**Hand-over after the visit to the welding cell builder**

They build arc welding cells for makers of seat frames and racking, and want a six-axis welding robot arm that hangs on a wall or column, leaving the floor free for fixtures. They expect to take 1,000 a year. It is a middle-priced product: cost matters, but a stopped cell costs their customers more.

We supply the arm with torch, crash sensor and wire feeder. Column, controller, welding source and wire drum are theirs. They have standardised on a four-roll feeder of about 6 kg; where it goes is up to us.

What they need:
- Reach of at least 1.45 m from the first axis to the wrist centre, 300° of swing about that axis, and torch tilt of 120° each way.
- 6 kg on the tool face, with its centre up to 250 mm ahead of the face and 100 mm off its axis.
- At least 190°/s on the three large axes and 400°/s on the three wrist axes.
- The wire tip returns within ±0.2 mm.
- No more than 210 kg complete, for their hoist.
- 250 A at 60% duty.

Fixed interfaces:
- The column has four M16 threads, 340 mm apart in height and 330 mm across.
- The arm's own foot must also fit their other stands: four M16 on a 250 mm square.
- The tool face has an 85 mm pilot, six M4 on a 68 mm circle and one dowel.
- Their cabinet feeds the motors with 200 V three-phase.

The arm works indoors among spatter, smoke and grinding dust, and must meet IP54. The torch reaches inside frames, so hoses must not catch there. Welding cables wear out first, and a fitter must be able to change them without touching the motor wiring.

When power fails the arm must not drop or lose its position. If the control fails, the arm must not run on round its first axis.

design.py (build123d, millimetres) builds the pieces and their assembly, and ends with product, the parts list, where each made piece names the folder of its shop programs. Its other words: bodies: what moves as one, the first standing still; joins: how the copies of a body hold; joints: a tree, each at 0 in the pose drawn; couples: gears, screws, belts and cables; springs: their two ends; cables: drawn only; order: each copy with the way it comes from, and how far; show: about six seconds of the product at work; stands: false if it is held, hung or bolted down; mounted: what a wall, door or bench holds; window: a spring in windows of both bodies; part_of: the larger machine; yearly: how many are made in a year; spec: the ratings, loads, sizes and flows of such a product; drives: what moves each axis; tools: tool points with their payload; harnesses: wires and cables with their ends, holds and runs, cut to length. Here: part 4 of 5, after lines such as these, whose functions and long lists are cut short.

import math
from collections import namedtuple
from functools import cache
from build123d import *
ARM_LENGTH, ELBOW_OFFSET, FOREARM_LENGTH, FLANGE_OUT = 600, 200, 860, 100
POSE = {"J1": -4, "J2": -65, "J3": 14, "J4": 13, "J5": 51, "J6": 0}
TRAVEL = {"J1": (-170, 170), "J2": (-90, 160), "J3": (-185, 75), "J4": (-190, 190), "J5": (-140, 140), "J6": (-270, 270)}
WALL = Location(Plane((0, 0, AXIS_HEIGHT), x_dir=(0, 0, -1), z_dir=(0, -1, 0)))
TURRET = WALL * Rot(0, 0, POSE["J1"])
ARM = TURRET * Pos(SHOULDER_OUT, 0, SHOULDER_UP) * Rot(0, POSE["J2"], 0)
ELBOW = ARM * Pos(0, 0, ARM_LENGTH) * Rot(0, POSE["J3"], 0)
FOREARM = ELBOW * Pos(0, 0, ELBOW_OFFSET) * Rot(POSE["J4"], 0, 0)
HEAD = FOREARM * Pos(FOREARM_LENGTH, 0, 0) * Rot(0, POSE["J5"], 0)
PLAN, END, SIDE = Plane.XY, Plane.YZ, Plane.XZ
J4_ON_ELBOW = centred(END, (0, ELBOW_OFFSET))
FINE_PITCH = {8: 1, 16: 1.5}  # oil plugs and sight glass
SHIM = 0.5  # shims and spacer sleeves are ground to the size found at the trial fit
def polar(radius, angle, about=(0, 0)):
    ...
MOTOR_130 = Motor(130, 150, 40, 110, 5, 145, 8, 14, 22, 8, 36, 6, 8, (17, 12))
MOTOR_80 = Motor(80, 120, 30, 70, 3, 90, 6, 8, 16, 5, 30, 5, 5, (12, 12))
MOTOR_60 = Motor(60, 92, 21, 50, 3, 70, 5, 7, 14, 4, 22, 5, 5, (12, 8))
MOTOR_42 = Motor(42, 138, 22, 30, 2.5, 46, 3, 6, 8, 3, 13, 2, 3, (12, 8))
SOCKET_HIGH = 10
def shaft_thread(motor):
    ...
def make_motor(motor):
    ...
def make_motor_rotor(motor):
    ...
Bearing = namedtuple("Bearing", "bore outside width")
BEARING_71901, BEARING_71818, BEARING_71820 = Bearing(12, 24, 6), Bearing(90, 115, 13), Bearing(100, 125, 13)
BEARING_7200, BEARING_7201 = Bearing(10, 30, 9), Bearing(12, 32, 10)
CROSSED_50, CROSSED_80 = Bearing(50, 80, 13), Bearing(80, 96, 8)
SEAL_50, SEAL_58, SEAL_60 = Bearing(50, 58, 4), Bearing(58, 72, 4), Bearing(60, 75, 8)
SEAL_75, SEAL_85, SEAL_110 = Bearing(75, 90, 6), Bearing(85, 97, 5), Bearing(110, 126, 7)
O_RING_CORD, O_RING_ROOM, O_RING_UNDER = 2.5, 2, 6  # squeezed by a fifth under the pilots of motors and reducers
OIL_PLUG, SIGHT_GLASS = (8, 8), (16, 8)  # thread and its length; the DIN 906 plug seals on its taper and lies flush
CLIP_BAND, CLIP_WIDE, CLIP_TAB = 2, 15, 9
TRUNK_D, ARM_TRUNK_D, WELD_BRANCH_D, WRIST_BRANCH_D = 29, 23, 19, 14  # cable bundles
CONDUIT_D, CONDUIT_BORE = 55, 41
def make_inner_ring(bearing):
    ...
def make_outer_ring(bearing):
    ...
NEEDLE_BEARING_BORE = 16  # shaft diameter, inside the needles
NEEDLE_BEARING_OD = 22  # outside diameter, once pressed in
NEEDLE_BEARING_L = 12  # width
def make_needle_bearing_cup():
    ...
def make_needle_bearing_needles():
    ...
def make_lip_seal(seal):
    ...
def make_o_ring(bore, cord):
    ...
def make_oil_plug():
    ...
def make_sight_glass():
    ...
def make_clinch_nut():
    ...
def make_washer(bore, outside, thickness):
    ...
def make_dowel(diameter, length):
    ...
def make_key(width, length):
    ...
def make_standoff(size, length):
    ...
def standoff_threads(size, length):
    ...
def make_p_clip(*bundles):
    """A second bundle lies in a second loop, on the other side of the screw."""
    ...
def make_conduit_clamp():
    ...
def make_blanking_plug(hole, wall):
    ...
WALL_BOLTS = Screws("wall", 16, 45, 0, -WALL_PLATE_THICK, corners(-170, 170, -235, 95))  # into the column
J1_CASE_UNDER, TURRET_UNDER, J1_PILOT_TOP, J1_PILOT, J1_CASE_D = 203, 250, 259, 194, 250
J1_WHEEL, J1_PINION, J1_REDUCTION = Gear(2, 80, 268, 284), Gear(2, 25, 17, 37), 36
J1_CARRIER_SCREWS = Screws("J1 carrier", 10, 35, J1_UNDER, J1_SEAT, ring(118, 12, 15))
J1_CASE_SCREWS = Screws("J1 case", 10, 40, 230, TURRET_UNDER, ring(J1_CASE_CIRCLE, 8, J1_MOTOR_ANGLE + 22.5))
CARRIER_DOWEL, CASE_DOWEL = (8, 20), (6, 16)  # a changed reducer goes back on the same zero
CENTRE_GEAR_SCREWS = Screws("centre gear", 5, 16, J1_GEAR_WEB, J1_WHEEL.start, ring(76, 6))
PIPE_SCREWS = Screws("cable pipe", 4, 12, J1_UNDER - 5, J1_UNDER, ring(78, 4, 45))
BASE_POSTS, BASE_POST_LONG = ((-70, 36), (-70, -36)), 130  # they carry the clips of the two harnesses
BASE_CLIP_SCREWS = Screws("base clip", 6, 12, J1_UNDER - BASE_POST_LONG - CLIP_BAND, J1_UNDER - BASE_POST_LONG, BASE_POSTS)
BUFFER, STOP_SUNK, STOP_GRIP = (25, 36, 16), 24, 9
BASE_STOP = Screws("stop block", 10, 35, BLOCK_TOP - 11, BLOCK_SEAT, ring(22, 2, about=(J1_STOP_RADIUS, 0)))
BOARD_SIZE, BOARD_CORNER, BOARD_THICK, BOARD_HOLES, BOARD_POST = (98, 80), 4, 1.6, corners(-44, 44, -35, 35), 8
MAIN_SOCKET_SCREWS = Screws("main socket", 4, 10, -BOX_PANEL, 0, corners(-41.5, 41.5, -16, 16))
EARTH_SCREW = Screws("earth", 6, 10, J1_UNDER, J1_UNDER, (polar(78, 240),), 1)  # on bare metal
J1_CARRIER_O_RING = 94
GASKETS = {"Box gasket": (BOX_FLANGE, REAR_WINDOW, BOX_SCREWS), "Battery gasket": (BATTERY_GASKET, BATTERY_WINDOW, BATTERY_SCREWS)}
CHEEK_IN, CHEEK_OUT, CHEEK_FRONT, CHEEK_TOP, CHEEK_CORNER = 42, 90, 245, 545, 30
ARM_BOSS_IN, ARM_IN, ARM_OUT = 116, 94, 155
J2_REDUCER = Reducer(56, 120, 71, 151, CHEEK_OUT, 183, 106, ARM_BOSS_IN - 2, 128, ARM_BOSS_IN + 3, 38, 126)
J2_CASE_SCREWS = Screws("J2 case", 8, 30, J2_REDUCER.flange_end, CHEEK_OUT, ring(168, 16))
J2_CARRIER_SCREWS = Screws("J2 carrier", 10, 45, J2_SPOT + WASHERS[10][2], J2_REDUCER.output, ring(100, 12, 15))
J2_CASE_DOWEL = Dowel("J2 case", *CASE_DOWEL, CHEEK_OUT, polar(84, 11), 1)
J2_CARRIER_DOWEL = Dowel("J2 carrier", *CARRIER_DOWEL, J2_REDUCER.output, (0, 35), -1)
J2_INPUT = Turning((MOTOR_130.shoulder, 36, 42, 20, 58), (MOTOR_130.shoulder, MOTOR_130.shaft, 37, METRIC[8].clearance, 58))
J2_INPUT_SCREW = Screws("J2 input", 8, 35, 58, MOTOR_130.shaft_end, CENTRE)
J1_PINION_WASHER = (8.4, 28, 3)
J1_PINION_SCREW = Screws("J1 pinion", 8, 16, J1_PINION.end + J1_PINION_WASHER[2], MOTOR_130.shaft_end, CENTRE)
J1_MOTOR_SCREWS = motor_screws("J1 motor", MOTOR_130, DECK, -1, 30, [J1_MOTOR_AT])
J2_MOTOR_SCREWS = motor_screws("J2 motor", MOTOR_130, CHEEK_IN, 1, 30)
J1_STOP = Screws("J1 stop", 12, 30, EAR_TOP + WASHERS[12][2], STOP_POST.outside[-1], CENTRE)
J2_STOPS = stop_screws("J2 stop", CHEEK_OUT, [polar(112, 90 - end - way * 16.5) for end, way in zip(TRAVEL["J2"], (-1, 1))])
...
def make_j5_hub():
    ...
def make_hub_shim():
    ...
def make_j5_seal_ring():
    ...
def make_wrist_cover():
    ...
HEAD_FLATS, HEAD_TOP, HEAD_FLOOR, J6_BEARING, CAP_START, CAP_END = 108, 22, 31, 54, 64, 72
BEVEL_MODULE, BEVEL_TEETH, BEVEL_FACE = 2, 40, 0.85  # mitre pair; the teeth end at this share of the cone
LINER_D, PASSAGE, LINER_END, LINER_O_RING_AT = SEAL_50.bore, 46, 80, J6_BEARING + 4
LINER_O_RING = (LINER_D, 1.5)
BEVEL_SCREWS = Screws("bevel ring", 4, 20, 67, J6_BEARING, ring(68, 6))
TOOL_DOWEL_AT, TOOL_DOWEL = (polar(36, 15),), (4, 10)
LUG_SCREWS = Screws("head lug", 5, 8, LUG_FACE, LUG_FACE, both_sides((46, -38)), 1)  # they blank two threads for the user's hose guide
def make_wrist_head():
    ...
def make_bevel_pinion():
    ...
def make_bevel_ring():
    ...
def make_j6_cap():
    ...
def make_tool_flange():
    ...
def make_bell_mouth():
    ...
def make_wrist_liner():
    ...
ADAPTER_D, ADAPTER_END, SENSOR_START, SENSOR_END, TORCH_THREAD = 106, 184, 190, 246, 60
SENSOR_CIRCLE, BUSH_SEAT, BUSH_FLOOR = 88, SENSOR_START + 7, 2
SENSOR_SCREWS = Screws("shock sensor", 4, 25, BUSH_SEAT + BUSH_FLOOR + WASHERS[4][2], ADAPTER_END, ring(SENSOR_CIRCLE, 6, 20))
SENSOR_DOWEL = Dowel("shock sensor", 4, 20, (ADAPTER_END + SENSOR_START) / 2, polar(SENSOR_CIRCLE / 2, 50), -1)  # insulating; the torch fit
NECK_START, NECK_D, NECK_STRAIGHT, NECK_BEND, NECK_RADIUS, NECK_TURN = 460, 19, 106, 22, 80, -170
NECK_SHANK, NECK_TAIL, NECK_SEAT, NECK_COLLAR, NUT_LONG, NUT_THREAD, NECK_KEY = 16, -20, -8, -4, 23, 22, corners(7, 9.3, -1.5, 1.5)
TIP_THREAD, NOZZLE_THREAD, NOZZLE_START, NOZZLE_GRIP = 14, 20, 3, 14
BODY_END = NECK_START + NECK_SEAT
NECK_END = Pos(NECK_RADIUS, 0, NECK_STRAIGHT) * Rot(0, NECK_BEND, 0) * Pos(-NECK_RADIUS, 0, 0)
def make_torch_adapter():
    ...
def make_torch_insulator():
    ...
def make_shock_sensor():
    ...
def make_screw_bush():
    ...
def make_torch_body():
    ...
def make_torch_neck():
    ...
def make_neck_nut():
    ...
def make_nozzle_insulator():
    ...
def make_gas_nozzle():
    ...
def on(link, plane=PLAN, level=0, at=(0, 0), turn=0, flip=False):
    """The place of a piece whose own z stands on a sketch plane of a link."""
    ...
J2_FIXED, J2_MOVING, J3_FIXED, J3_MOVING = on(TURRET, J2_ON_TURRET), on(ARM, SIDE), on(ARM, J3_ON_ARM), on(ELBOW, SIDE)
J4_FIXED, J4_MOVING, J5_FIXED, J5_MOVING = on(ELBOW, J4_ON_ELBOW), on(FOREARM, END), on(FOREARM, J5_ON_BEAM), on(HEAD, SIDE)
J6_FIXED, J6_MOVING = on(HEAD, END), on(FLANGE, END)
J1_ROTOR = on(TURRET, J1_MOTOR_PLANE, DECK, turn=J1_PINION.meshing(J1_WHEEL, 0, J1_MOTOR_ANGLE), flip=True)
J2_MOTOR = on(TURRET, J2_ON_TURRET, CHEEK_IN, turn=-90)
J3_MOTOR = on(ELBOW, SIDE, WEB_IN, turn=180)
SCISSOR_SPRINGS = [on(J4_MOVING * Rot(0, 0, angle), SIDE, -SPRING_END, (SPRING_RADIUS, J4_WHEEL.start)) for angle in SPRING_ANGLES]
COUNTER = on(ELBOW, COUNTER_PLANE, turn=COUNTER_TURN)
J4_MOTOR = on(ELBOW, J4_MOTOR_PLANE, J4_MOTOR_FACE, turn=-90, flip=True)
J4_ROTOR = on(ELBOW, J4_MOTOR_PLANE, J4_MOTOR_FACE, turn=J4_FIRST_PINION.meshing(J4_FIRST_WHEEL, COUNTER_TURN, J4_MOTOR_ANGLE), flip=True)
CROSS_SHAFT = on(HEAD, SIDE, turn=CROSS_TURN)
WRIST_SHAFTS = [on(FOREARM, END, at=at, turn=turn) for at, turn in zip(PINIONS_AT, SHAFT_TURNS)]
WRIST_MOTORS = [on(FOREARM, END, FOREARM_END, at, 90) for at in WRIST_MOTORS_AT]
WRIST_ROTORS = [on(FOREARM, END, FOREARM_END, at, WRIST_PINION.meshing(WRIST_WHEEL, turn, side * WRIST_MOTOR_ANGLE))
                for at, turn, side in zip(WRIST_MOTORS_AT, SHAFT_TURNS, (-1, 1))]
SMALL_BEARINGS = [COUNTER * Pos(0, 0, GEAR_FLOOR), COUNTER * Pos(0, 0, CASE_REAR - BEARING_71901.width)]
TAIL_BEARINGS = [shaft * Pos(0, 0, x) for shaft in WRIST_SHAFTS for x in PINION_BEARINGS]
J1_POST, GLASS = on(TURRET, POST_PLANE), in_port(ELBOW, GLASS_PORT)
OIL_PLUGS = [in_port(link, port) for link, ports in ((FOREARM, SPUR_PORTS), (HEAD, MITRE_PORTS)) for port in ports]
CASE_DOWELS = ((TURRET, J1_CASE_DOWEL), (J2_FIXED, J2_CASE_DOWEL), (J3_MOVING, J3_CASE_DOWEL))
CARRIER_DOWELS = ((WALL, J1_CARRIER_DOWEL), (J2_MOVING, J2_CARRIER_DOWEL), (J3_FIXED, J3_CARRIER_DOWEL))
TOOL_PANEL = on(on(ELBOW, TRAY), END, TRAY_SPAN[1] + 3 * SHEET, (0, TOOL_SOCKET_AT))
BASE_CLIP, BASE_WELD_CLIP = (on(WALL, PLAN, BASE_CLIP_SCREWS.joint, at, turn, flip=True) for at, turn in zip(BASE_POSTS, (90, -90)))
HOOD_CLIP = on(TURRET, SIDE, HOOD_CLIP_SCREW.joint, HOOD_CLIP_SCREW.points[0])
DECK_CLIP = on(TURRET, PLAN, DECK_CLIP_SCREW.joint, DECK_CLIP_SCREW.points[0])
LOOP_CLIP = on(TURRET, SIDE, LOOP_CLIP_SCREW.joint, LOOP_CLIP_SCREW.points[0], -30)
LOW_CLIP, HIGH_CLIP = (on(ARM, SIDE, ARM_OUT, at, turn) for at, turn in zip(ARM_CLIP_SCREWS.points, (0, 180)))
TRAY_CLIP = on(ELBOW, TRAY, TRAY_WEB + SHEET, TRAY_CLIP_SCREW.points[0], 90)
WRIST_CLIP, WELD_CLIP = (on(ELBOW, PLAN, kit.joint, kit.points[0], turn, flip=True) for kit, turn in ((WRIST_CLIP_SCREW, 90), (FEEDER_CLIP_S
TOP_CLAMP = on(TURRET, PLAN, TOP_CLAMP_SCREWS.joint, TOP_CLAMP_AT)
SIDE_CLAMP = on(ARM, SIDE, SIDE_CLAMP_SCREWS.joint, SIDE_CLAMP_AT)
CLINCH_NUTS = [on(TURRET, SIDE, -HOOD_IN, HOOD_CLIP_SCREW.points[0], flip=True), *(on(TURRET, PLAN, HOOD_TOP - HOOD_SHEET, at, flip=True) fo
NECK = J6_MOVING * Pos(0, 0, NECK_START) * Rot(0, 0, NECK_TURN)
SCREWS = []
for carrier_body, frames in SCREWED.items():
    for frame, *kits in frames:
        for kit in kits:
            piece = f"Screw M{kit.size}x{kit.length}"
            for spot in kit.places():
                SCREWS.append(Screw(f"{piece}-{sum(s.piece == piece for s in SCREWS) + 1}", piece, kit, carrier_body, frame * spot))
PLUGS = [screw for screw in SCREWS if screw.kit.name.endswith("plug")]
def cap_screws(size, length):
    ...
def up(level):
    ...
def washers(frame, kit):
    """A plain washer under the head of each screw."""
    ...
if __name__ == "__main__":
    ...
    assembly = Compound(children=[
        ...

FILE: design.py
        *[frame * dowel.place() * make_dowel(*CARRIER_DOWEL) for frame, dowel in CARRIER_DOWELS],  # Carrier dowel
        *washers(J2_MOVING, J2_CARRIER_SCREWS),  # Carrier washer
        *washers(J3_FIXED, J3_CARRIER_SCREWS),  # Carrier washer
        TURRET * make_motor_hood(),  # Motor hood-1
        TURRET * make_hood_side(),  # Hood side-1
        *[place * make_clinch_nut() for place in CLINCH_NUTS],  # Clinch nut
        ARM * make_conduit_bracket(),  # Conduit bracket-1
        *[place * make_conduit_clamp() for place in (TOP_CLAMP, SIDE_CLAMP)],  # Conduit clamp
        TURRET * make_shoulder_dome(),  # Shoulder dome-1
        J2_FIXED * make_reducer_case(J2_REDUCER, J2_CASE_SCREWS, J2_CASE_DOWEL),  # J2 reducer case-1
        J2_MOVING * make_reducer_carrier(J2_REDUCER, J2_CARRIER_SCREWS, J2_CARRIER_DOWEL),  # J2 reducer carrier-1
        J2_MOTOR * make_input_gear(J2_INPUT, MOTOR_130),  # J2 reducer input-1
        ARM * make_upper_arm(),  # Upper arm-1
        *[on(ARM, SIDE, ARM_OUT, at) * make_blanking_plug(CORE_HOLE_D, CORE_RIM) for at in CORE_HOLES],  # Core plug
        J3_MOVING * make_reducer_case(J3_REDUCER, J3_CASE_SCREWS, J3_CASE_DOWEL),  # J3 reducer case-1
        J3_FIXED * make_reducer_carrier(J3_REDUCER, J3_CARRIER_SCREWS, J3_CARRIER_DOWEL),  # J3 reducer carrier-1
        J3_MOTOR * make_input_gear(J3_INPUT, MOTOR_80),  # J3 reducer input-1
        J3_MOTOR * make_motor(MOTOR_80),  # J3 motor-1
        J3_MOTOR * make_motor_rotor(MOTOR_80),  # J3 rotor-1
        J3_MOTOR * up(MOTOR_80.pilot_high + O_RING_ROOM / 2) * make_o_ring(MOTOR_80.pilot - O_RING_UNDER, O_RING_CORD),  # J3 O-ring-1
        ELBOW * make_j3_motor_cover(),  # J3 motor cover-1
        ELBOW * make_elbow_housing(),  # Elbow housing-1
        GLASS * make_sight_glass(),  # Sight glass-1
        ELBOW * make_gear_cover(),  # Gear cover-1
        *[on(ELBOW, END, CASE_REAR - 7, at) * make_dowel(*COVER_DOWEL) for at in COVER_DOWELS_AT],  # Cover dowel
        J4_MOTOR * make_motor_gasket(MOTOR_60),  # J4 gasket-1
        J4_MOVING * up(SPINDLE_SHOULDER) * make_washer(*SPINDLE_SHIM),  # Spindle shim-1
        J4_FIXED * up(CASE_REAR - SEAL_75.width - 1) * make_lip_seal(SEAL_75),  # J4 rear seal-1
        J4_FIXED * up(GEAR_FLOOR) * make_outer_ring(BEARING_71818),  # J4 rear bearing outer-1
        J4_MOVING * up(GEAR_FLOOR) * make_inner_ring(BEARING_71818),  # J4 rear bearing inner-1
        J4_FIXED * up(FRONT_BEARING) * make_outer_ring(BEARING_71820),  # J4 front bearing outer-1
        J4_MOVING * up(FRONT_BEARING) * make_inner_ring(BEARING_71820),  # J4 front bearing inner-1
        J4_FIXED * make_j4_seal_ring(),  # J4 seal ring-1
        on(ELBOW, J4_ON_ELBOW, J4_RING_FRONT, flip=True) * make_lip_seal(SEAL_110),  # J4 front seal-1
        J4_MOVING * make_spindle(),  # Spindle-1
        J4_MOVING * make_spindle_gear(),  # Spindle gear-1
        J4_MOVING * Rot(0, 0, SCISSOR_TURN) * make_scissor_gear(),  # Scissor gear-1
        *[place * make_scissor_spring() for place in SCISSOR_SPRINGS],  # Scissor spring
        J4_MOVING * make_scissor_retainer(),  # Scissor retainer-1
        COUNTER * make_countershaft(),  # Countershaft-1
        COUNTER * make_counter_wheel(),  # Counter wheel-1
        COUNTER * Pos(COUNTER_KEY_FLOOR, 0, COUNTER_KEY_START) * make_key(*COUNTER_KEY),  # Key-1
        J5_MOVING * make_hub_shim(),  # Hub shim-1
        *[J5_MOVING * dowel.place() * make_dowel(*RING_DOWEL) for dowel in RING_DOWELS],  # Ring dowel
        J5_MOVING * up(J5_BEARING_END) * make_washer(*J5_RING_SHIM),  # J5 ring shim-1
        CROSS_SHAFT * up(CROSS_END) * make_washer(*J6_RING_SHIM),  # J6 ring shim-1
        J6_MOVING * up(J6_BEARING - SHIM) * make_washer(*BEVEL_SHIM),  # Bevel shim-1
        CROSS_SHAFT * up(HUB_OUT - SHIM) * make_washer(*CROSS_SHIM),  # Cross shim-1
        CROSS_SHAFT * up(HUB_OUT + BEARING_7201.width) * make_washer(*CROSS_SPACER),  # Cross spacer-1
        COUNTER * up(CASE_REAR) * make_washer(*SPACER),  # Short spacer-1
        *[place * up(WRIST_WHEEL.end) * make_washer(*LONG_SPACER) for place in WRIST_SHAFTS],  # Long spacer
        *[place * make_outer_ring(BEARING_7200) for place in TAIL_BEARINGS],  # Tail bearing outer
        *[place * make_inner_ring(BEARING_7200) for place in TAIL_BEARINGS],  # Tail bearing inner
        *[place * up(NEEDLE_AT) * make_needle_bearing_cup() for place in WRIST_SHAFTS],  # Needle bearing outer
        *[place * up(NEEDLE_AT) * make_needle_bearing_needles() for place in WRIST_SHAFTS],  # Needle bearing inner

        *[J5_MOVING * up(level) * make_outer_ring(BEARING_7201) for level in CROSS_BEARINGS],  # Cross bearing outer
        *[J5_MOVING * up(level) * make_inner_ring(BEARING_7201) for level in CROSS_BEARINGS],  # Cross bearing inner
        *[place * make_outer_ring(BEARING_71901) for place in SMALL_BEARINGS],  # Shaft bearing outer
        *[place * make_inner_ring(BEARING_71901) for place in SMALL_BEARINGS],  # Shaft bearing inner
        J4_MOTOR * make_motor(MOTOR_60),  # J4 motor-1
        J4_ROTOR * make_motor_rotor(MOTOR_60),  # J4 rotor-1
        J4_ROTOR * make_j4_pinion(),  # J4 pinion-1
        *[on(ELBOW, SIDE, J4_COVER_RIM, at, flip=True) * make_standoff(5, J4_COVER_POST) for at in J4_COVER_SCREWS.points],  # Cover post
        on(ELBOW, SIDE, RIM_THREADS[1].joint, J4_RIM_SCREWS.points[1], flip=True) * make_standoff(5, RIM_POST),  # Rim post-1
        ELBOW * make_j4_motor_cover(),  # J4 motor cover-1
        on(ELBOW, TRAY) * make_cable_tray(),  # Cable tray-1
        on(ELBOW, TRAY, TRAY_WEB, TRAY_CLIP_SCREW.points[0], flip=True) * make_hex_nut(6),  # Clip nut-1
        TOOL_PANEL * Rot(0, 0, 90) * make_tool_plug(),  # Tool socket cap-1
        *[place * make_p_clip(TRUNK_D) for place in (BASE_CLIP, HOOD_CLIP)],  # Trunk clip
        on(TURRET, SIDE, CHEEK_OUT, LOOP_CLIP_SCREW.points[0]) * make_standoff(6, LOOP_POST),  # Loop post-1
        *[place * make_p_clip(ARM_TRUNK_D) for place in (DECK_CLIP, LOOP_CLIP, LOW_CLIP)],  # Loop clip
        *[place * make_p_clip(ARM_TRUNK_D, WELD_BRANCH_D) for place in (HIGH_CLIP, TRAY_CLIP)],  # Arm clip
        *[place * make_p_clip(WELD_BRANCH_D) for place in (WELD_CLIP, BASE_WELD_CLIP)],  # Feeder clip
        on(ELBOW, PLAN, SHELF_UNDER, WRIST_CLIP_SCREW.points[0], flip=True) * make_standoff(6, CLIP_POST),  # Clip post-1
        WRIST_CLIP * make_p_clip(WRIST_BRANCH_D),  # Wrist clip-1
        ELBOW * make_feeder_bracket(),  # Feeder bracket-1
        ELBOW * make_feeder_insulator(),  # Feeder insulator-1
        *[ELBOW * place * make_feeder_bush() for place in FEEDER_SCREWS.places(SHELF_UNDER)],  # Feeder bush
        *washers(ELBOW, FEEDER_SCREWS),  # Feeder washer
        ELBOW * make_wire_feeder(),  # Wire feeder-1
        J4_FIXED * make_guide_collar(),  # Guide collar-1
        J4_FIXED * up(GUIDE_START) * make_guide_tube(),  # Guide tube-1
        J4_MOVING * Pos(*FOREARM_DOWEL_AT[0], FOREARM_START - 8) * make_dowel(*FOREARM_DOWEL),  # Forearm dowel-1
        FOREARM * make_forearm(),  # Forearm-1
        FOREARM * make_bay_plate(),  # Bay plate-1
        FOREARM * make_motor_plate(),  # Motor plate-1
        *[J4_MOVING * Pos(*at, FOREARM_END - 6) * make_dowel(*WRIST_DOWEL) for at in WRIST_DOWELS_AT],  # Wrist dowel
        *[place * make_motor(MOTOR_42) for place in WRIST_MOTORS],  # Wrist motor
        *[place * make_motor_rotor(MOTOR_42) for place in WRIST_ROTORS],  # Wrist rotor
        *[place * up(MOTOR_42.pilot_high + O_RING_ROOM / 2) * make_o_ring(MOTOR_42.pilot - O_RING_UNDER, O_RING_CORD) for place in WRIST_MOTORS],  # Wrist O-ring
        *[place * make_wrist_pinion() for place in WRIST_ROTORS],  # Wrist pinion
        *[place * make_wrist_wheel() for place in WRIST_SHAFTS],  # Wrist wheel
        *[place * up(WRIST_WHEEL_SCREW.seat) * make_washer(*END_WASHER) for place in WRIST_SHAFTS],  # End washer
        FOREARM * make_bearing_keeper(),  # Bearing keeper-1
        CROSS_SHAFT * up(J6_GEAR_SCREW.seat - RING_WASHER[2]) * make_washer(*RING_WASHER),  # Ring washer-1
        WRIST_SHAFTS[0] * make_hypoid_pinion(J5_HYPOID),  # J5 hypoid pinion-1
        WRIST_SHAFTS[1] * make_hypoid_pinion(J6_HYPOID),  # J6 hypoid pinion-1
        FOREARM * make_wrist_beam(),  # Wrist beam-1
        J5_FIXED * make_wrist_cover(),  # Wrist cover-1
        J5_FIXED * up(J5_BEARING) * make_outer_ring(CROSSED_50),  # J5 bearing outer-1
        J5_MOVING * up(J5_BEARING) * make_inner_ring(CROSSED_50),  # J5 bearing inner-1
        J5_FIXED * make_j5_seal_ring(),  # J5 seal ring-1
        J5_FIXED * up(J5_SEAL_RING.inside[2] - SEAL_58.width) * make_lip_seal(SEAL_58),  # J5 seal-1
        J5_MOVING * make_j5_hub(),  # J5 hub-1
        J5_MOVING * make_hypoid_ring(J5_HYPOID, J5_RING_GEAR, *J5_GEAR_CUTS),  # J5 hypoid ring-1
        CROSS_SHAFT * make_hypoid_ring(J6_HYPOID, J6_RING_GEAR, SERRATED_BORE),  # J6 hypoid ring-1
        CROSS_SHAFT * make_bevel_pinion(),  # Bevel pinion-1
        HEAD * make_wrist_head(),  # Wrist head-1
        J6_FIXED * make_bell_mouth(),  # Bell mouth-1
        *[place * make_oil_plug() for place in OIL_PLUGS],  # Oil plug
        J6_MOVING * make_bevel_ring(),  # Bevel ring-1
        J6_FIXED * up(J6_BEARING) * make_outer_ring(CROSSED_80),  # J6 bearing outer-1
        J6_MOVING * up(J6_BEARING) * make_inner_ring(CROSSED_80),  # J6 bearing inner-1
        J6_FIXED * make_j6_cap(),  # J6 cap-1
        on(HEAD, END, CAP_END, flip=True) * make_lip_seal(SEAL_85),  # J6 seal-1
        J6_MOVING * make_tool_flange(),  # Tool flange-1
        J6_MOVING * make_wrist_liner(),  # Wrist liner-1
        J6_MOVING * up(LINER_O_RING_AT + 1) * make_o_ring(*LINER_O_RING),  # Liner O-ring-1
        J6_FIXED * up(HEAD_FLOOR - SEAL_50.width) * make_lip_seal(SEAL_50),  # Liner seal-1
        J6_MOVING * Pos(*TOOL_DOWEL_AT[0], FLANGE_OUT - 5) * make_dowel(*TOOL_DOWEL),  # Tool dowel-1
        J6_MOVING * make_torch_adapter(),  # Torch adapter-1
        J6_MOVING * make_torch_insulator(),  # Torch insulator-1
        J6_MOVING * make_shock_sensor(),  # Shock sensor-1
        J6_MOVING * SENSOR_DOWEL.place() * make_dowel(SENSOR_DOWEL.size, SENSOR_DOWEL.length),  # Sensor dowel-1
        *[J6_MOVING * place * make_screw_bush() for place in SENSOR_SCREWS.places(BUSH_SEAT)],  # Screw bush
        *washers(J6_MOVING, SENSOR_SCREWS),  # Sensor washer
        J6_MOVING * make_torch_body(),  # Torch body-1
        NECK * make_torch_neck(),  # Torch neck-1
        NECK * make_neck_nut(),  # Neck nut-1
        NECK * NECK_END * make_nozzle_insulator(),  # Nozzle insulator-1
        NECK * NECK_END * make_gas_nozzle(),  # Gas nozzle-1
        *cap_screws(3, 8),  # Screw M3x8
        *cap_screws(3, 12),  # Screw M3x12
        *cap_screws(3, 25),  # Screw M3x25
        *cap_screws(4, 8),  # Screw M4x8
        *cap_screws(4, 10),  # Screw M4x10
        *cap_screws(4, 12),  # Screw M4x12
        *cap_screws(4, 16),  # Screw M4x16
        *cap_screws(4, 20),  # Screw M4x20
        *cap_screws(4, 25),  # Screw M4x25
        *cap_screws(5, 8),  # Screw M5x8
        *cap_screws(5, 12),  # Screw M5x12
        *cap_screws(5, 16),  # Screw M5x16
        *cap_screws(5, 20),  # Screw M5x20
        *cap_screws(5, 35),  # Screw M5x35
        *cap_screws(5, 40),  # Screw M5x40
        *cap_screws(6, 8),  # Screw M6x8
        *cap_screws(6, 10),  # Screw M6x10
        *cap_screws(6, 12),  # Screw M6x12
        *cap_screws(6, 16),  # Screw M6x16
        *cap_screws(6, 18),  # Screw M6x18
        *cap_screws(6, 20),  # Screw M6x20
        *cap_screws(6, 25),  # Screw M6x25
        *cap_screws(6, 30),  # Screw M6x30
        *cap_screws(6, 35),  # Screw M6x35
        *cap_screws(8, 10),  # Screw M8x10
        *cap_screws(8, 16),  # Screw M8x16
        *cap_screws(8, 30),  # Screw M8x30
        *cap_screws(8, 35),  # Screw M8x35
        *cap_screws(8, 45),  # Screw M8x45
        *cap_screws(10, 35),  # Screw M10x35
        *cap_screws(10, 40),  # Screw M10x40
        *cap_screws(10, 45),  # Screw M10x45
        *cap_screws(12, 30),  # Screw M12x30
        *cap_screws(16, 40),  # Screw M16x40
        *cap_screws(16, 45),  # Screw M16x45
    ])


# ---------------------------------------------------------------- the product
def point(place, x=0, y=0, z=0):
    return list((place * Pos(x, y, z)).position)


def heading(place, x=0, y=0, z=0):
    return list((place * Pos(x, y, z)).position - place.position)


def copies(piece, first, last=None):
    return [f"{piece}-{n}" for n in range(first, (last or first) + 1)]


def one_each(*pieces):
    return [f"{piece}-1" for piece in pieces]


def made(material, finish, *pieces, **words):
    return {piece: {"folder": piece.lower().replace(" ", "_"), "material": material, "finish": finish, **words} for piece in pieces}


def bought(name, grams, finish="steel", material="steel", threads=()):
    return {"bought": name, "grams": grams, "finish": finish, "material": material, **({"threads": list(threads)} if threads else {})}


def thread(male, size, pitch, start, end, place=Location()):
    return {"male": male, "d": size, "pitch": pitch, "from": point(place, z=start), "to": point(place, z=end)}


def servo(case, rotor, rating, brake, motor, grams):
    name = f"AC servo motor 200 V {rating}, short sealed shaft, with 24 V spring brake of {brake} N m, thermal protector and absolute encoder"
    return {case: bought(name, 0.75 * grams, BLACK), rotor: bought(name, 0.25 * grams, threads=shaft_thread(motor).threads())}


def rolling(piece, kind, bearing, grams):
    name = f"{kind} {bearing.bore} x {bearing.outside} x {bearing.width}"
    return {f"{piece} outer": bought(name, grams / 2), f"{piece} inner": bought(name, grams / 2)}


def lip_seal(seal):
    return bought(f"slim radial shaft seal NBR {seal.bore} x {seal.outside} x {seal.width}", round(seal.outside * seal.width / 25), "black rubber", "rubber NBR")


def p_clip(*bundles):
    sizes = " + ".join(map(str, bundles))
    return bought(f"cushioned {'twin ' * (len(bundles) - 1)}P-clip {sizes} x {CLIP_WIDE} for M6", sum(bundles), "black rubber")


YELLOW, BLACK, GREY = "#f2cf12 paint", "#17171a paint", "#4a4742 paint"
A356, A6061, GEAR_STEEL, MILD, DC01 = "aluminium A356", "aluminium 6061-T6", "case-hardening steel 16MnCr5", "mild steel S235", "steel DC01"
S355, SHAFT_STEEL = "structural steel S355", "alloy steel 42CrMo4"
J1_UNIT = f"hollow cycloidal reducer {J1_REDUCTION}:1, 980 N m, with main bearings and output seal"
J2_UNIT, J3_UNIT = (f"cycloidal reducer {r.ratio}:1, {torque} N m, with main bearings and output seal"
                    for r, torque in ((J2_REDUCER, 600), (J3_REDUCER, 245)))
J5_UNIT, J6_UNIT = (f"lapped hypoid reducer set {pair.ratio:g}:1, {pair.starts} and {pair.teeth} teeth" for pair in (J5_HYPOID, J6_HYPOID))
NECK_UNIT = f"keyed MIG swan neck {NECK_BEND} degrees with union nut and contact tip 1.2"
PIECES = {
    **made("cast iron", BLACK, "Base"),
    **made(A356, YELLOW, "Turret", "Upper arm", "Elbow housing", "Forearm"),
    **made(A356, BLACK, "Wrist beam", "Connector box"),
    **made(A356, GREY, "Wrist head"),
    **made(MILD, "#4c4a45 paint", "Wall plate"),
    **made(S355, BLACK, "Motor hood", "Hood side", "Conduit bracket", "Feeder bracket"),
    **made(S355, YELLOW, "Cable tray"),
    **made(S355, "blackened steel", "Bearing keeper", "Scissor retainer", "Stop post", "Stop block"),
    **made(DC01, BLACK, "Battery cover"),
    **made(DC01, YELLOW, "Bay plate"),
    **made(A6061, BLACK, "Gear cover", "Motor plate", "J4 seal ring", "J5 seal ring"),
    **made(A6061, "#46484e paint", "Torch adapter"),
    **made(A6061, "aluminium", "Wrist cover", "J6 cap"),
    **made("rubber EPDM", "black rubber", *GASKETS),
    **made("spring steel", "steel", "Scissor spring", "Hub shim"),
    **made(SHAFT_STEEL, "blackened steel", "Cable pipe", "Stop sleeve"),
    **made(SHAFT_STEEL, "steel", "Spindle", "J5 hub", "Tool flange", "Wrist liner"),
    **made(GEAR_STEEL, "steel", "Centre gear", "J1 pinion", "Spindle gear", "Scissor gear", "Countershaft", "Counter wheel", "J4 pinion", "Wrist pinion", "Wrist wheel"),
    **made("ABS V0", "#f2cf12 plastic", "Shoulder dome", "J3 motor cover"),
    **made("ABS V0", "#17171a plastic", "J4 motor cover"),
    **made("phenolic laminate", "#2a2018 plastic", "Feeder insulator", "Guide collar", "Guide tube"),
    **made("acetal (POM)", "#17171a plastic", "Bell mouth"),
    **made("phenolic laminate", "#b58a48 plastic", "Torch insulator"),
    **made("FR4", "green plastic", "Battery board"),
    **servo("Shoulder motor", "Shoulder rotor", "1.8 kW 8 N m, to 4100 rpm", 19, MOTOR_130, 9600),
    **servo("J3 motor", "J3 rotor", "1 kW 3.2 N m, to 5000 rpm", 3.8, MOTOR_80, 3500),
    **servo("J4 motor", "J4 rotor", "400 W 1.27 N m, to 5000 rpm", 1.3, MOTOR_60, 1600),
    **servo("Wrist motor", "Wrist rotor", "200 W 0.64 N m, to 6700 rpm", 0.64, MOTOR_42, 1050),
    "J1 reducer carrier": bought(J1_UNIT, 8600, threads=J1_CARRIER_SCREWS.threads()),
    "J1 reducer case": bought(J1_UNIT, 9400, BLACK),
    "J1 reducer input": bought(J1_UNIT, 1500, threads=CENTRE_GEAR_SCREWS.threads()),
    "J2 reducer carrier": bought(J2_UNIT, 5900, "blackened steel", threads=J2_CARRIER_SCREWS.threads()),
    "J2 reducer case": bought(J2_UNIT, 2800, BLACK),
    "J2 reducer input": bought(J2_UNIT, 200),
    "J3 reducer carrier": bought(J3_UNIT, 2480, "blackened steel", threads=J3_CARRIER_SCREWS.threads()),
    "J3 reducer case": bought(J3_UNIT, 1200, BLACK),
    "J3 reducer input": bought(J3_UNIT, 120),
    "J5 hypoid pinion": bought(J5_UNIT, 140, threads=WRIST_WHEEL_SCREW.threads()),
    "J5 hypoid ring": bought(J5_UNIT, 240),
    "J6 hypoid pinion": bought(J6_UNIT, 140, threads=WRIST_WHEEL_SCREW.threads()),
    "J6 hypoid ring": bought(J6_UNIT, 70),
    "Bevel pinion": bought(f"ground mitre gear m{BEVEL_MODULE} z{BEVEL_TEETH} with serrated shaft", 370, threads=J6_GEAR_SCREW.threads()),
    "Bevel ring": bought(f"ground mitre gear m{BEVEL_MODULE} z{BEVEL_TEETH}, hollow", 450, threads=BEVEL_SCREWS.threads()),
    **rolling("J4 rear bearing", "angular contact bearing 71818", BEARING_71818, 280),
    **rolling("J4 front bearing", "angular contact bearing 71820", BEARING_71820, 310),
    **rolling("J5 bearing", "crossed roller bearing", CROSSED_50, 270),
    **rolling("J6 bearing", "crossed roller bearing", CROSSED_80, 110),
    **rolling("Shaft bearing", "angular contact bearing 71901", BEARING_71901, 11),
    **rolling("Tail bearing", "angular contact bearing 7200 B, matched with light preload,", BEARING_7200, 30),
    **rolling("Cross bearing", "angular contact bearing 7201 B", BEARING_7201, 36),
    **rolling("Needle bearing", "drawn cup needle bearing HK1612,", Bearing(NEEDLE_BEARING_BORE, NEEDLE_BEARING_OD, NEEDLE_BEARING_L), 12),
    "Pipe seal": lip_seal(SEAL_60), "J4 rear seal": lip_seal(SEAL_75), "J4 front seal": lip_seal(SEAL_110),
    "J5 seal": lip_seal(SEAL_58), "J6 seal": lip_seal(SEAL_85), "Liner seal": lip_seal(SEAL_50),
    **{f"{name} O-ring": {"bought": f"ORING {seated.pilot - O_RING_UNDER}x{O_RING_CORD}"}
       for name, seated in (("Shoulder", MOTOR_130), ("J3", MOTOR_80), ("Wrist", MOTOR_42), ("J2 case", J2_REDUCER), ("J3 case", J3_REDUCER))},
    **{f"{name} O-ring": {"bought": f"ORING {bore}x{O_RING_CORD}"}
       for name, bore in (("Pipe", SEAL_60.bore), ("J1 carrier", J1_CARRIER_O_RING), ("J1 case", J1_PILOT), ("Carrier", CARRIER_O_RING))},
    "Sealing ring": bought("flat sealing ring DIN 7603 8 x 12 x 1, copper, for M8", 0.5, "copper", "copper"),
    "Oil plug": bought("taper screw plug DIN 906 M8 x 1", 2, "blackened steel", threads=[thread(True, OIL_PLUG[0], FINE_PITCH[OIL_PLUG[0]], 0, -OIL_PLUG[1])]),
    "Sight glass": bought("oil sight glass M16 x 1.5 with its seal", 9, "aluminium", "aluminium",
                          [thread(True, SIGHT_GLASS[0], FINE_PITCH[SIGHT_GLASS[0]], 0, -SIGHT_GLASS[1])]),
    "J4 gasket": bought(f"flange gasket for a {MOTOR_60.frame} mm servo motor, {GASKET} thick when squeezed", 1, "green plastic", "aramid fibre"),
    "Clinch nut": {"bought": "CLINCH M6"},
    "Screw bush": bought("insulating cup bush for M4, glass epoxy", 0.7, "#b58a48 plastic", "FR4"),
    "Feeder bush": bought("insulating shoulder bush for M6, glass epoxy", 1.5, "#b58a48 plastic", "FR4"),
    "Sensor dowel": bought(f"insulating dowel pin {SENSOR_DOWEL.size} x {SENSOR_DOWEL.length}, ground glass epoxy", 0.5, "#b58a48 plastic", "FR4"),
    "Stop buffer": bought("polyurethane buffer sleeve {} x {} x {}, 95 Shore A".format(*BUFFER), 10, "black rubber", "TPE"),
    "Liner O-ring": {"bought": "ORING {}x{}".format(*LINER_O_RING)},
    **{f"{name} dowel": {"bought": "ISO2338 {}x{}".format(*size)}
       for name, size in (("Cover", COVER_DOWEL), ("Forearm", FOREARM_DOWEL), ("Wrist", WRIST_DOWEL), ("Tool", TOOL_DOWEL),
                          ("Case", CASE_DOWEL), ("Carrier", CARRIER_DOWEL), ("Ring", RING_DOWEL))},
    **{f"{name} washer": {"bought": f"ISO7089 M{size}"} for name, size in (("Foot", 16), ("Stop", 12), ("Carrier", 10), ("Feeder", 6), ("Sensor", 4))},
    "Clip nut": {"bought": "ISO4032 M6"},
    "Board post": {"bought": f"STANDOFF M3x{BOARD_POST}"},
    "Pinion washer": bought("hardened washer {} x {} x {}".format(*J1_PINION_WASHER), 13),
    "End washer": bought("hardened washer {} x {} x {}".format(*END_WASHER), 1.2),
    "Ring washer": bought("hardened washer {} x {} x {}".format(*RING_WASHER), 2.5),
    "Spindle shim": bought("shim ring {} x {} x {}".format(*SPINDLE_SHIM), 4.5),
    "J5 ring shim": bought("shim ring {} x {} x {}".format(*J5_RING_SHIM), 2.6),
    "J6 ring shim": bought("shim ring {} x {} x {}".format(*J6_RING_SHIM), 0.4),
    "Bevel shim": bought("shim ring {} x {} x {}".format(*BEVEL_SHIM), 2),
    "Cross shim": bought("shim ring {} x {} x {}".format(*CROSS_SHIM), 0.3),
    "Cross spacer": bought("ground spacer sleeve {} x {} x {}".format(*CROSS_SPACER), 1.4),
    "Short spacer": bought("ground spacer sleeve {} x {} x {}".format(*SPACER), 2),
    "Long spacer": bought("ground spacer sleeve {} x {} x {}".format(*LONG_SPACER), 8),
    "Key": bought("parallel key DIN 6885 A {0} x {0} x {1}".format(*COUNTER_KEY), 1.2),
    **{f"{name} post": bought(f"hexagon standoff M6 x {length}", round(0.66 * length), "zinc steel", threads=standoff_threads(6, length))
       for name, length in (("Harness", BASE_POST_LONG), ("Loop", LOOP_POST), ("Clip", CLIP_POST))},
    **{f"{name} post": bought(f"hexagon standoff M5 x {length}", round(0.48 * length), "zinc steel", threads=standoff_threads(5, length))
       for name, length in (("Cover", J4_COVER_POST), ("Rim", RIM_POST))},
    "Core plug": bought(f"blind rubber grommet {CORE_HOLE_D}", 12, "#f2cf12 plastic", "rubber EPDM"),
    "Trunk clip": p_clip(TRUNK_D), "Loop clip": p_clip(ARM_TRUNK_D), "Feeder clip": p_clip(WELD_BRANCH_D), "Wrist clip": p_clip(WRIST_BRANCH_D),
    "Arm clip": p_clip(ARM_TRUNK_D, WELD_BRANCH_D),
    "Conduit clamp": bought(f"hinged conduit clamp {CONDUIT_D} with swivel insert and cable star", 140, "black plastic", "PA6"),
    "Main socket": bought("modular heavy-duty panel socket size 10B: 36 contacts 400 V 10 A, 36 contacts 50 V 4 A, earthed frame", 190,
                          "aluminium", "aluminium", MAIN_SOCKET_SCREWS.threads()),
    "Welding socket": bought("insulated welding current panel socket 350 A", 70, "black plastic", "brass", [thread(True, 20, 1, 0, -SOCKET_HIGH)]),
    "Gas union": bought("push-in bulkhead union for 6 mm hose", 30, "nickel", "brass", [thread(True, 14, 1, 0, -SOCKET_HIGH)]),
    "Feeder socket": bought("circular panel socket, 6 pins, 60 V 7 A", 40, "nickel", "zinc", [thread(True, 20, 1, 0, -SOCKET_HIGH)]),
    "Tool socket": bought("circular panel socket, 6 poles, 60 V 7 A", 40, "nickel", "zinc", [thread(True, 20, 1, 0, -SOCKET_HIGH), thread(True, 22, 1, 8, 22)]),
    "Socket nut": bought("panel nut M20 x 1", 4, "nickel", "brass", [thread(False, 20, 1, 0, 3)]),
    "Union nut": bought("panel nut M14 x 1", 3, "nickel", "brass", [thread(False, 14, 1, 0, 3)]),
    "Tool socket cap": bought("circular bridging plug, 6 poles, with keeper", 85, "blackened steel", "zinc", [thread(False, 22, 1, 8, 22)]),
    "Wire feeder": bought("four-roll robot wire feeder 42 V 100 W with gas valve, on a cast chassis", 6200, "#141416 plastic", "aluminium",
                          FEEDER_SCREWS.threads() + COLLAR_SCREWS.threads(J4_ON_ELBOW)),
    "Shock sensor": bought("torch shock mount, hollow", 750, "brass", "aluminium", [thread(False, TORCH_THREAD, 1.5, SENSOR_END, SENSOR_END - 14)]),
    "Torch body": bought("robot MIG torch body 350 A, gas cooled, with swivel cable joint and contacts to the shock mount's switch", 1100, "#1c1c1e plastic", "PA6-GF30",
                         [thread(True, TORCH_THREAD, 1.5, SENSOR_END, SENSOR_END - 12), thread(True, NUT_THREAD, 1, NECK_START - NUT_LONG, BODY_END)]),
    "Torch neck": bought(NECK_UNIT, 330, "black rubber", "copper", [thread(True, TIP_THREAD, 1, 0, NOZZLE_GRIP, NECK_END)]),
    "Neck nut": bought(NECK_UNIT, 45, "nickel", "brass", [thread(False, NUT_THREAD, 1, -NUT_LONG, NECK_COLLAR)]),
    "Nozzle insulator": bought("MIG nozzle insulator", 5, "black plastic", "bakelite",
                               [thread(False, TIP_THREAD, 1, 0, NOZZLE_GRIP), thread(True, NOZZLE_THREAD, 1, NOZZLE_START, NOZZLE_GRIP)]),
    "Gas nozzle": bought("conical MIG gas nozzle 15", 80, "blackened steel", "copper", [thread(False, NOZZLE_THREAD, 1, NOZZLE_START, NOZZLE_GRIP + 1)]),
    **{s.piece: {"bought": f"ISO4762 M{s.kit.size}x{s.kit.length}", "finish": "blackened steel", **({"hosted": True} if s.kit is WALL_BOLTS else {})} for s in SCREWS},
}

J2_WASHERS, J3_WASHERS = copies("Carrier washer", 1, 12), copies("Carrier washer", 13, 20)
BODIES = {
    "base": ["Base-1"],
    "turret": one_each("Turret", "J1 reducer case", "Pipe seal", "Motor hood", "Hood side", "Conduit clamp", "Shoulder dome", "J2 reducer case", "Stop post",
                       "Stop washer", "Loop post", "J1 case O-ring", "J2 case O-ring")
    + copies("Shoulder motor", 1, 2) + copies("Shoulder O-ring", 1, 2) + copies("Stop sleeve", 1, 2) + copies("Stop buffer", 1, 2)
    + copies("Case dowel", 1, 2) + copies("Loop clip", 1, 2) + copies("Clinch nut", 1, 3) + ["Trunk clip-2"],
    "J1 centre gear": one_each("J1 reducer input", "Centre gear"),
    "J1 rotor": one_each("Shoulder rotor", "J1 pinion", "Pinion washer"),
    "J2 rotor": ["Shoulder rotor-2", "J2 reducer input-1"],
    "upper arm": one_each("Upper arm", "J2 reducer carrier", "J3 reducer carrier", "Conduit bracket", "Arm clip") + ["Conduit clamp-2", "Loop clip-3"]
    + copies("Core plug", 1, 2) + copies("Carrier O-ring", 1, 2) + copies("Carrier dowel", 2, 3) + J2_WASHERS + J3_WASHERS,
    "elbow": one_each("Elbow housing", "J3 reducer case", "J3 motor", "J3 O-ring", "J3 motor cover", "Gear cover", "J4 rear seal", "J4 rear bearing outer",
                      "J4 front bearing outer", "J4 seal ring", "J4 front seal", "J4 motor", "J4 motor cover", "Cable tray", "Clip nut", "Tool socket cap",
                      "Feeder clip", "Wrist clip", "Clip post", "Feeder bracket", "Feeder insulator", "Wire feeder", "J3 case O-ring", "J4 gasket",
                      "Sight glass", "Rim post", "Guide collar", "Guide tube")
    + copies("Stop sleeve", 3, 4) + copies("Stop buffer", 3, 4) + copies("Shaft bearing outer", 1, 2) + copies("Cover post", 1, 2) + copies("Cover dowel", 1, 2)
    + copies("Feeder bush", 1, 4) + copies("Feeder washer", 1, 4) + ["Arm clip-2", "Tool socket-1", "Socket nut-3", "Case dowel-3"],
    "J3 rotor": one_each("J3 rotor", "J3 reducer input"),
    "J4 countershaft": one_each("Countershaft", "Counter wheel", "Key", "Short spacer") + copies("Shaft bearing inner", 1, 2),
    "J4 rotor": one_each("J4 rotor", "J4 pinion"),

    "forearm": one_each("Forearm", "Spindle", "Spindle gear", "J4 rear bearing inner", "J4 front bearing inner", "Forearm dowel", "Bay plate", "Motor plate",
                        "Wrist beam", "Wrist cover", "J5 bearing outer", "J5 seal ring", "J5 seal", "Bearing keeper", "Spindle shim", "Scissor gear", "Scissor retainer")
    + copies("Wrist dowel", 1, 2) + copies("Wrist motor", 1, 2) + copies("Wrist O-ring", 1, 2) + copies("Tail bearing outer", 1, 4)
    + copies("Needle bearing outer", 1, 2) + copies("Oil plug", 1, 2) + copies("Scissor spring", 1, 6),
    **{f"{axis} rotor": [f"Wrist rotor-{n}", f"Wrist pinion-{n}"] for n, axis in ((1, "J5"), (2, "J6"))},
    **{f"{axis} pinion": [f"{axis} hypoid pinion-1", f"Wrist wheel-{n}", f"End washer-{n}", f"Long spacer-{n}", f"Needle bearing inner-{n}"]
       + copies("Tail bearing inner", 2 * n - 1, 2 * n) for n, axis in ((1, "J5"), (2, "J6"))},
    "head": one_each("Wrist head", "J5 hub", "J5 bearing inner", "J5 hypoid ring", "J6 bearing outer", "J6 cap", "J6 seal", "Liner seal",
                     "Hub shim", "J5 ring shim", "Bell mouth") + copies("Cross bearing outer", 1, 2) + copies("Ring dowel", 1, 2) + copies("Oil plug", 3, 4),
    "J6 cross shaft": one_each("Bevel pinion", "J6 hypoid ring", "J6 ring shim", "Cross shim", "Cross spacer", "Ring washer") + copies("Cross bearing inner", 1, 2),
    "flange": one_each("Tool flange", "Bevel ring", "Bevel shim", "J6 bearing inner", "Wrist liner", "Liner O-ring", "Tool dowel", "Torch adapter", "Torch insulator",
                       "Sensor dowel", "Shock sensor", "Torch body", "Torch neck", "Neck nut", "Nozzle insulator", "Gas nozzle")
    + copies("Screw bush", 1, 6) + copies("Sensor washer", 1, 6),
}
for screw in SCREWS:
    BODIES[screw.body].append(screw.copy)
for n, screw in enumerate(PLUGS, 1):
    BODIES[screw.body].append(f"Sealing ring-{n}")

PRESSED = {
    **{f"J{n} reducer {part.lower()}-1": [f"{part} dowel-{n}"] for n in (1, 2, 3) for part in ("Case", "Carrier")},
    "Battery cover-1": copies("Board post", 1, 4), "Turret-1": ["Pipe seal-1"],
    "Upper arm-1": copies("Core plug", 1, 2), "Motor hood-1": ["Clinch nut-1"], "Hood side-1": copies("Clinch nut", 2, 3),
    "Elbow housing-1": one_each("J4 rear bearing outer", "J4 front bearing outer") + copies("Cover dowel", 1, 2),
    "Gear cover-1": ["J4 rear seal-1"], "J4 seal ring-1": ["J4 front seal-1"],
    "Spindle-1": one_each("J4 rear bearing inner", "J4 front bearing inner", "Forearm dowel"),
    "Countershaft-1": ["Counter wheel-1"] + copies("Shaft bearing inner", 1, 2),
    "Motor plate-1": copies("Wrist dowel", 1, 2), "Wrist beam-1": copies("Needle bearing outer", 1, 2),
    "J5 hypoid pinion-1": copies("Tail bearing inner", 1, 2), "J6 hypoid pinion-1": copies("Tail bearing inner", 3, 4),
    "J5 seal ring-1": ["J5 seal-1"], "J5 hub-1": copies("Ring dowel", 1, 2) + copies("Cross bearing outer", 1, 2),
    "Bevel pinion-1": copies("Cross bearing inner", 1, 2), "Wrist head-1": ["Liner seal-1"], "J6 cap-1": ["J6 seal-1"],
    "Tool flange-1": one_each("Tool dowel", "Wrist liner"), "Torch adapter-1": ["Sensor dowel-1"],
}  # dowels are m6 in reamed holes and clinch fasteners flow into the sheet; both are drawn at the hole's size


def hinge(name, carrier, place, moves=None, sense=1):
    joint = {"name": name, "type": "hinge", "on": carrier, "moves": moves or name, "at": point(place), "axis": heading(place, z=sense)}
    return joint | ({"range": [end - POSE[name] for end in TRAVEL[name]]} if name in TRAVEL else {})


def geared(follows, drive, ratio, *between, **words):
    return {"follows": follows, "drive": drive, "ratio": ratio, "between": list(between), **words}


# The controller lets the elbow fold right back only once the upper arm has left the J1 motor, which the feeder would strike.
JOINTS = [
    hinge("J1", "base", WALL * up(TURRET_UNDER), "turret"), hinge("J2", "turret", J2_FIXED * up(CHEEK_OUT), "upper arm", -1),
    hinge("J3", "upper arm", J3_FIXED * up(WEB_OUT), "elbow", -1) | {"after": {"J2": -POSE["J2"]}}, hinge("J4", "elbow", J4_FIXED, "forearm"),
    hinge("J5", "forearm", J5_FIXED * up(J5_BEARING), "head", -1), hinge("J6", "head", J6_FIXED * up(J6_BEARING), "flange"),
    hinge("J1 centre gear", "turret", TURRET * up(TURRET_UNDER)), hinge("J1 rotor", "turret", J1_ROTOR, sense=-1),
    hinge("J2 rotor", "turret", J2_MOTOR, sense=-1), hinge("J3 rotor", "elbow", J3_MOTOR, sense=-1),
    hinge("J4 countershaft", "elbow", COUNTER), hinge("J4 rotor", "elbow", J4_ROTOR, sense=-1),
    *(hinge(f"{axis} pinion", "forearm", place * up(SPUR_FLOOR)) for axis, place in zip(("J5", "J6"), WRIST_SHAFTS)),
    *(hinge(f"{axis} rotor", "forearm", place) for axis, place in zip(("J5", "J6"), WRIST_ROTORS)),
    hinge("J6 cross shaft", "head", CROSS_SHAFT * up(HUB_OUT)),
]
# The hypoid pairs are bought lapped together, and run in the beam's own bearings
COUPLES = [
    geared("J1 centre gear", "J1", J1_REDUCTION, "J1 reducer input-1", "J1 reducer carrier-1", unit=True),
    geared("J1 rotor", "J1 centre gear", -J1_WHEEL.teeth / J1_PINION.teeth, "J1 pinion-1", "Centre gear-1"),
    geared("J2 rotor", "J2", J2_REDUCER.ratio, "J2 reducer input-1", "J2 reducer carrier-1", unit=True),
    geared("J3 rotor", "J3", -J3_REDUCER.ratio, "J3 reducer input-1", "J3 reducer carrier-1", unit=True),
    geared("J4 countershaft", "J4", -J4_WHEEL.teeth / J4_PINION.teeth, "Countershaft-1", "Spindle gear-1"),
    geared("J4 rotor", "J4 countershaft", -J4_FIRST_WHEEL.teeth / J4_FIRST_PINION.teeth, "J4 pinion-1", "Counter wheel-1"),
    geared("J5 pinion", "J5", J5_HYPOID.ratio, "J5 hypoid pinion-1", "J5 hypoid ring-1"),
    geared("J5 rotor", "J5 pinion", -WRIST_WHEEL.teeth / WRIST_PINION.teeth, "Wrist pinion-1", "Wrist wheel-1"),
    geared("J6 cross shaft", "J6", -1, "Bevel pinion-1", "Bevel ring-1"),
    geared("J6 pinion", "J6 cross shaft", -J6_HYPOID.ratio, "J6 hypoid pinion-1", "J6 hypoid ring-1"),
    geared("J6 rotor", "J6 pinion", -WRIST_WHEEL.teeth / WRIST_PINION.teeth, "Wrist pinion-2", "Wrist wheel-2"),
]
# Rated: motor x ratio x efficiency, or the reducer's rating if that is lower. Peak: the amplifier's limit, set to what gearing and bearings bear.
DRIVES = [{"joint": joint, "by": [case, rotor], "rated": rated, "peak": peak, "speed": speed, "brake": True} for joint, case, rotor, rated, peak, speed in (
    ("J1", "Shoulder motor-1", "Shoulder rotor-1", 730, 1800, 210), ("J2", "Shoulder motor-2", "Shoulder rotor-2", 600, 1500, 190),
    ("J3", "J3 motor-1", "J3 rotor-1", 245, 610, 210), ("J4", "J4 motor-1", "J4 rotor-1", 68, 125, 400),
    ("J5", "Wrist motor-1", "Wrist rotor-1", 32, 48, 400), ("J6", "Wrist motor-2", "Wrist rotor-2", 15, 30, 600))]
DRIVES[-1]["with"] = "J5"


def put(names, place=None, *moves):
    """A step of assembly; the moves lead from the place outward, in its frame, and a plain number is a move along its z."""
    step = {"put": [names] if isinstance(names, str) else list(names)}
    path = [heading(place, *move) if isinstance(move, tuple) else heading(place, z=move) for move in moves]
    if len(path) == 1:
        return step | {"from": list(Vector(*path[0]).normalized()), "travel": Vector(*path[0]).length}
    return step | ({"path": path} if path else {})


def fasten(kit, *moves):
    chosen = [s for s in SCREWS if s.kit.name == (kit if isinstance(kit, str) else kit.name)]
    return put([s.copy for s in chosen], chosen[0].place, *(moves or (chosen[0].kit.length + 40,)))


def close(kit, *moves):
    """The copper rings of a set of plugs, and then the plugs."""
    screws = fasten(kit, *moves)
    return screws | {"put": [f"Sealing ring-{n}" for n, s in enumerate(PLUGS, 1) if s.kit is kit]}, screws


def group(name, *steps):
    return {"group": name, "steps": list(steps)}


def rings(piece, *numbers):
    return [f"{piece} {side}-{n}" for n in numbers or (1,) for side in ("outer", "inner")]


def dowelled(n, frame, *parts):
    """A reducer gets its two dowels at the bench."""
    pins = (("Case", CASE_DOWELS[n - 1][1]), ("Carrier", CARRIER_DOWELS[n - 1][1]))
    return put([f"J{n} reducer {part}-1" for part in parts]), *(put(f"{name} dowel-{n}", frame, -30 * dowel.way) for name, dowel in pins)


def stops(kit, frame, *numbers):
    """Each stop gets its buffer at the bench, and is then set into its seat."""
    benched = [group(f"stop {n}", put(f"Stop sleeve-{n}"), put(f"Stop buffer-{n}", frame, -50)) for n in numbers]
    return (*benched, *(put(f"@stop {n}", frame, 80) for n in numbers), fasten(kit))


def hypoid_shaft(n, axis):
    """A pinion gets its bearings at the bench."""
    return group(f"{axis} hypoid shaft", put(f"{axis} hypoid pinion-1"), *(put(rings("Tail bearing", k), J4_MOVING, -60) for k in (2 * n, 2 * n - 1)))


TRAY_PLACE, WALL_REAR, WALL_SIDE = on(ELBOW, TRAY), on(WALL, END), on(WALL, SIDE)
ORDER = [
    put("Base-1"), put("Stop block-1", WALL, 40), fasten(BASE_STOP),
    group("J1 reducer", *dowelled(1, TURRET, "carrier", "case", "input"), put("Centre gear-1", TURRET, 40), fasten(CENTRE_GEAR_SCREWS),
          put("J1 case O-ring-1", TURRET, 50), put("J1 carrier O-ring-1", TURRET, -20)),
    group("turret", put("Turret-1"), put("Pipe seal-1", TURRET, -80), put("@J1 reducer", TURRET, -80), fasten(J1_CASE_SCREWS),
          put("Stop post-1", TURRET, -60), put("Stop washer-1", TURRET, 30), fasten(J1_STOP)),
    put("@turret", WALL, 100), fasten(J1_CARRIER_SCREWS, 240), put("Pipe O-ring-1", WALL, -210), put("Cable pipe-1", WALL, -330),
    fasten(PIPE_SCREWS, 210), fasten(EARTH_SCREW, 210),
    put(copies("Harness post", 1, 2), WALL, -210), put(["Trunk clip-1", "Feeder clip-2"], WALL, -100), fasten(BASE_CLIP_SCREWS, 110),
    group("J1 drive", put(["Shoulder motor-1", "Shoulder rotor-1"]), put("J1 pinion-1", J1_ROTOR, 50), put("Pinion washer-1", J1_ROTOR, 20), fasten(J1_PINION_SCREW)),
    put("Shoulder O-ring-1", TURRET, 260), put("@J1 drive", TURRET, 300), fasten(J1_MOTOR_SCREWS, 270), *close(J1_PLUG, 270),
    group("J2 reducer", *dowelled(2, J2_FIXED, "case", "carrier")),
    put("J2 case O-ring-1", J2_FIXED, 60), put("@J2 reducer", J2_FIXED, 120), fasten(J2_CASE_SCREWS), *stops(J2_STOPS, J2_FIXED, 1, 2),
    group("J2 drive", put(["Shoulder motor-2", "Shoulder rotor-2"]), put("J2 reducer input-1", J2_MOTOR, 50), fasten(J2_INPUT_SCREW)),
    put("Shoulder O-ring-2", J2_MOTOR, -260), put("@J2 drive", J2_MOTOR, -320), fasten(J2_MOTOR_SCREWS, 260), *close(J2_PLUG),
    group("upper arm", put("Upper arm-1"), put(copies("Core plug", 1, 2), J2_MOVING, 30)),
    put("Carrier O-ring-1", J2_MOVING, 30), put("@upper arm", J2_MOVING, 120), put(J2_WASHERS, J2_MOVING, 40), fasten(J2_CARRIER_SCREWS), *close(J2_VENT),
    group("scissor gear", put("Spindle gear-1"), put(copies("Scissor spring", 1, 6), J4_FIXED, -30), put("Scissor gear-1", J4_FIXED, -30),
          put("Scissor retainer-1", J4_FIXED, -30)),
    group("J4 countershaft", put("Countershaft-1"), put("Key-1", COUNTER, (20, 0, 0)), put("Counter wheel-1", COUNTER, -40), put("Short spacer-1", COUNTER, -30),
          put(rings("Shaft bearing", 1), COUNTER, 30), put(rings("Shaft bearing", 2), COUNTER, -30)),
    # The spindle gear's rim lies between the countershaft's wheel and its front bearing, so the two go in together, in mesh
    group("J4 gears", put("@scissor gear"), put("@J4 countershaft", J4_FIXED, (*polar(60, COUNTER_ANGLE), 0))),
    group("gear cover", put("Gear cover-1"), put("J4 rear seal-1", J4_FIXED, 30)),
    group("J4 drive", put(["J4 motor-1", "J4 rotor-1"]), put("J4 pinion-1", J4_ROTOR, 40), fasten(J4_PINION_SCREW), put("J4 gasket-1", J4_MOTOR, 70)),
    group("J3 drive", put(["J3 motor-1", "J3 rotor-1"]), put("J3 reducer input-1", J3_MOTOR, 50), fasten(J3_INPUT_SCREW)),
    group("tray", put("Cable tray-1"), put("Tool socket-1", TOOL_PANEL, 30), put("Socket nut-3", TOOL_PANEL, -240),
          put("Arm clip-2", TRAY_PLACE, 60), fasten(TRAY_CLIP_SCREW, 70), put("Clip nut-1", TRAY_PLACE, -20)),
    group("J3 reducer", *dowelled(3, J3_MOVING, "case", "carrier")),
    group("elbow", put("Elbow housing-1"), put("J3 case O-ring-1", J3_MOVING, 60), put("@J3 reducer", J3_MOVING, 80),
          fasten(J3_CASE_SCREWS), put("Carrier O-ring-2", J3_MOVING, 30), *close(J3_PLUG), put(copies("Cover dowel", 1, 2), J4_FIXED, -30),
          *stops(J3_STOPS, J3_MOVING, 3, 4),
          put(rings("J4 front bearing"), J4_FIXED, 50), put("J4 seal ring-1", J4_FIXED, 30), fasten(J4_RING_SCREWS), put("J4 front seal-1", J4_FIXED, 30),
          put("Spindle-1", J4_FIXED, 260), put(rings("J4 rear bearing"), J4_FIXED, -120),
          put("Spindle shim-1", J4_FIXED, -120), put("@J4 gears", J4_FIXED, -120), fasten(SPINDLE_GEAR_SCREWS, 120), put("@J4 drive", J4_FIXED, 240),
          fasten(J4_MOTOR_SCREWS, 200), put("@gear cover", J4_FIXED, -80), fasten(GEAR_COVER_SCREWS), *close(J4_PLUG), put("Sight glass-1", GLASS, 40),
          put("J3 O-ring-1", J3_MOTOR, -200), put("@J3 drive", J3_MOTOR, -240), fasten(J3_MOTOR_SCREWS, 200),
          put("@tray", TRAY_PLACE, 120), fasten(TRAY_SCREWS, 110), put(copies("Cover post", 1, 2) + ["Rim post-1"], J3_MOVING, -80)),
    put("@elbow", J3_FIXED, -200), put(J3_WASHERS, J3_FIXED, 60), fasten(J3_CARRIER_SCREWS, 100), *close(J3_VENT, 100),
    put("Forearm dowel-1", J4_MOVING, 30), put("Forearm-1", J4_MOVING, 60), fasten(FOREARM_SCREWS, 560),
    group("J5 hub", put("J5 hub-1"), put(rings("Cross bearing", 1), J5_MOVING, -30), put("Cross spacer-1", J5_MOVING, 40),
          put(rings("Cross bearing", 2), J5_MOVING, 30), put(copies("Ring dowel", 1, 2), J5_MOVING, 20),
          put("Cross shim-1", J5_MOVING, -40), put("Bevel pinion-1", J5_MOVING, -70)),
    group("J6 shaft", put("Tool flange-1"), put("Liner O-ring-1", J6_MOVING, -30), put("Wrist liner-1", J6_MOVING, -40),
          put(rings("J6 bearing"), J6_MOVING, -60), put("Bevel shim-1", J6_MOVING, -60), put("Bevel ring-1", J6_MOVING, -60), fasten(BEVEL_SCREWS, 70)),
    group("wrist motors", put("Motor plate-1"), put(copies("Wrist dowel", 1, 2), J4_MOVING, 40), put(copies("Wrist O-ring", 1, 2), J4_MOVING, -30),
          *(put([f"Wrist motor-{n}", f"Wrist rotor-{n}"], J4_MOVING, -220) for n in (1, 2)), fasten(WRIST_MOTOR_SCREWS, 190),
          put(copies("Wrist pinion", 1, 2), J4_MOVING, 30), fasten("J5 spur pinion"), fasten("J6 spur pinion")),
    hypoid_shaft(1, "J5"), hypoid_shaft(2, "J6"),
    # The J5 seal ring covers the head's front screws, so head and hub are joined at the bench and go into the beam together
    group("head", put("Wrist head-1"), put("Liner seal-1", J6_FIXED, 60), fasten(LUG_SCREWS),
          put("@J5 hub", J5_MOVING, 60), fasten(HUB_SCREWS, 130), fasten(HUB_FRONT_SCREWS)),
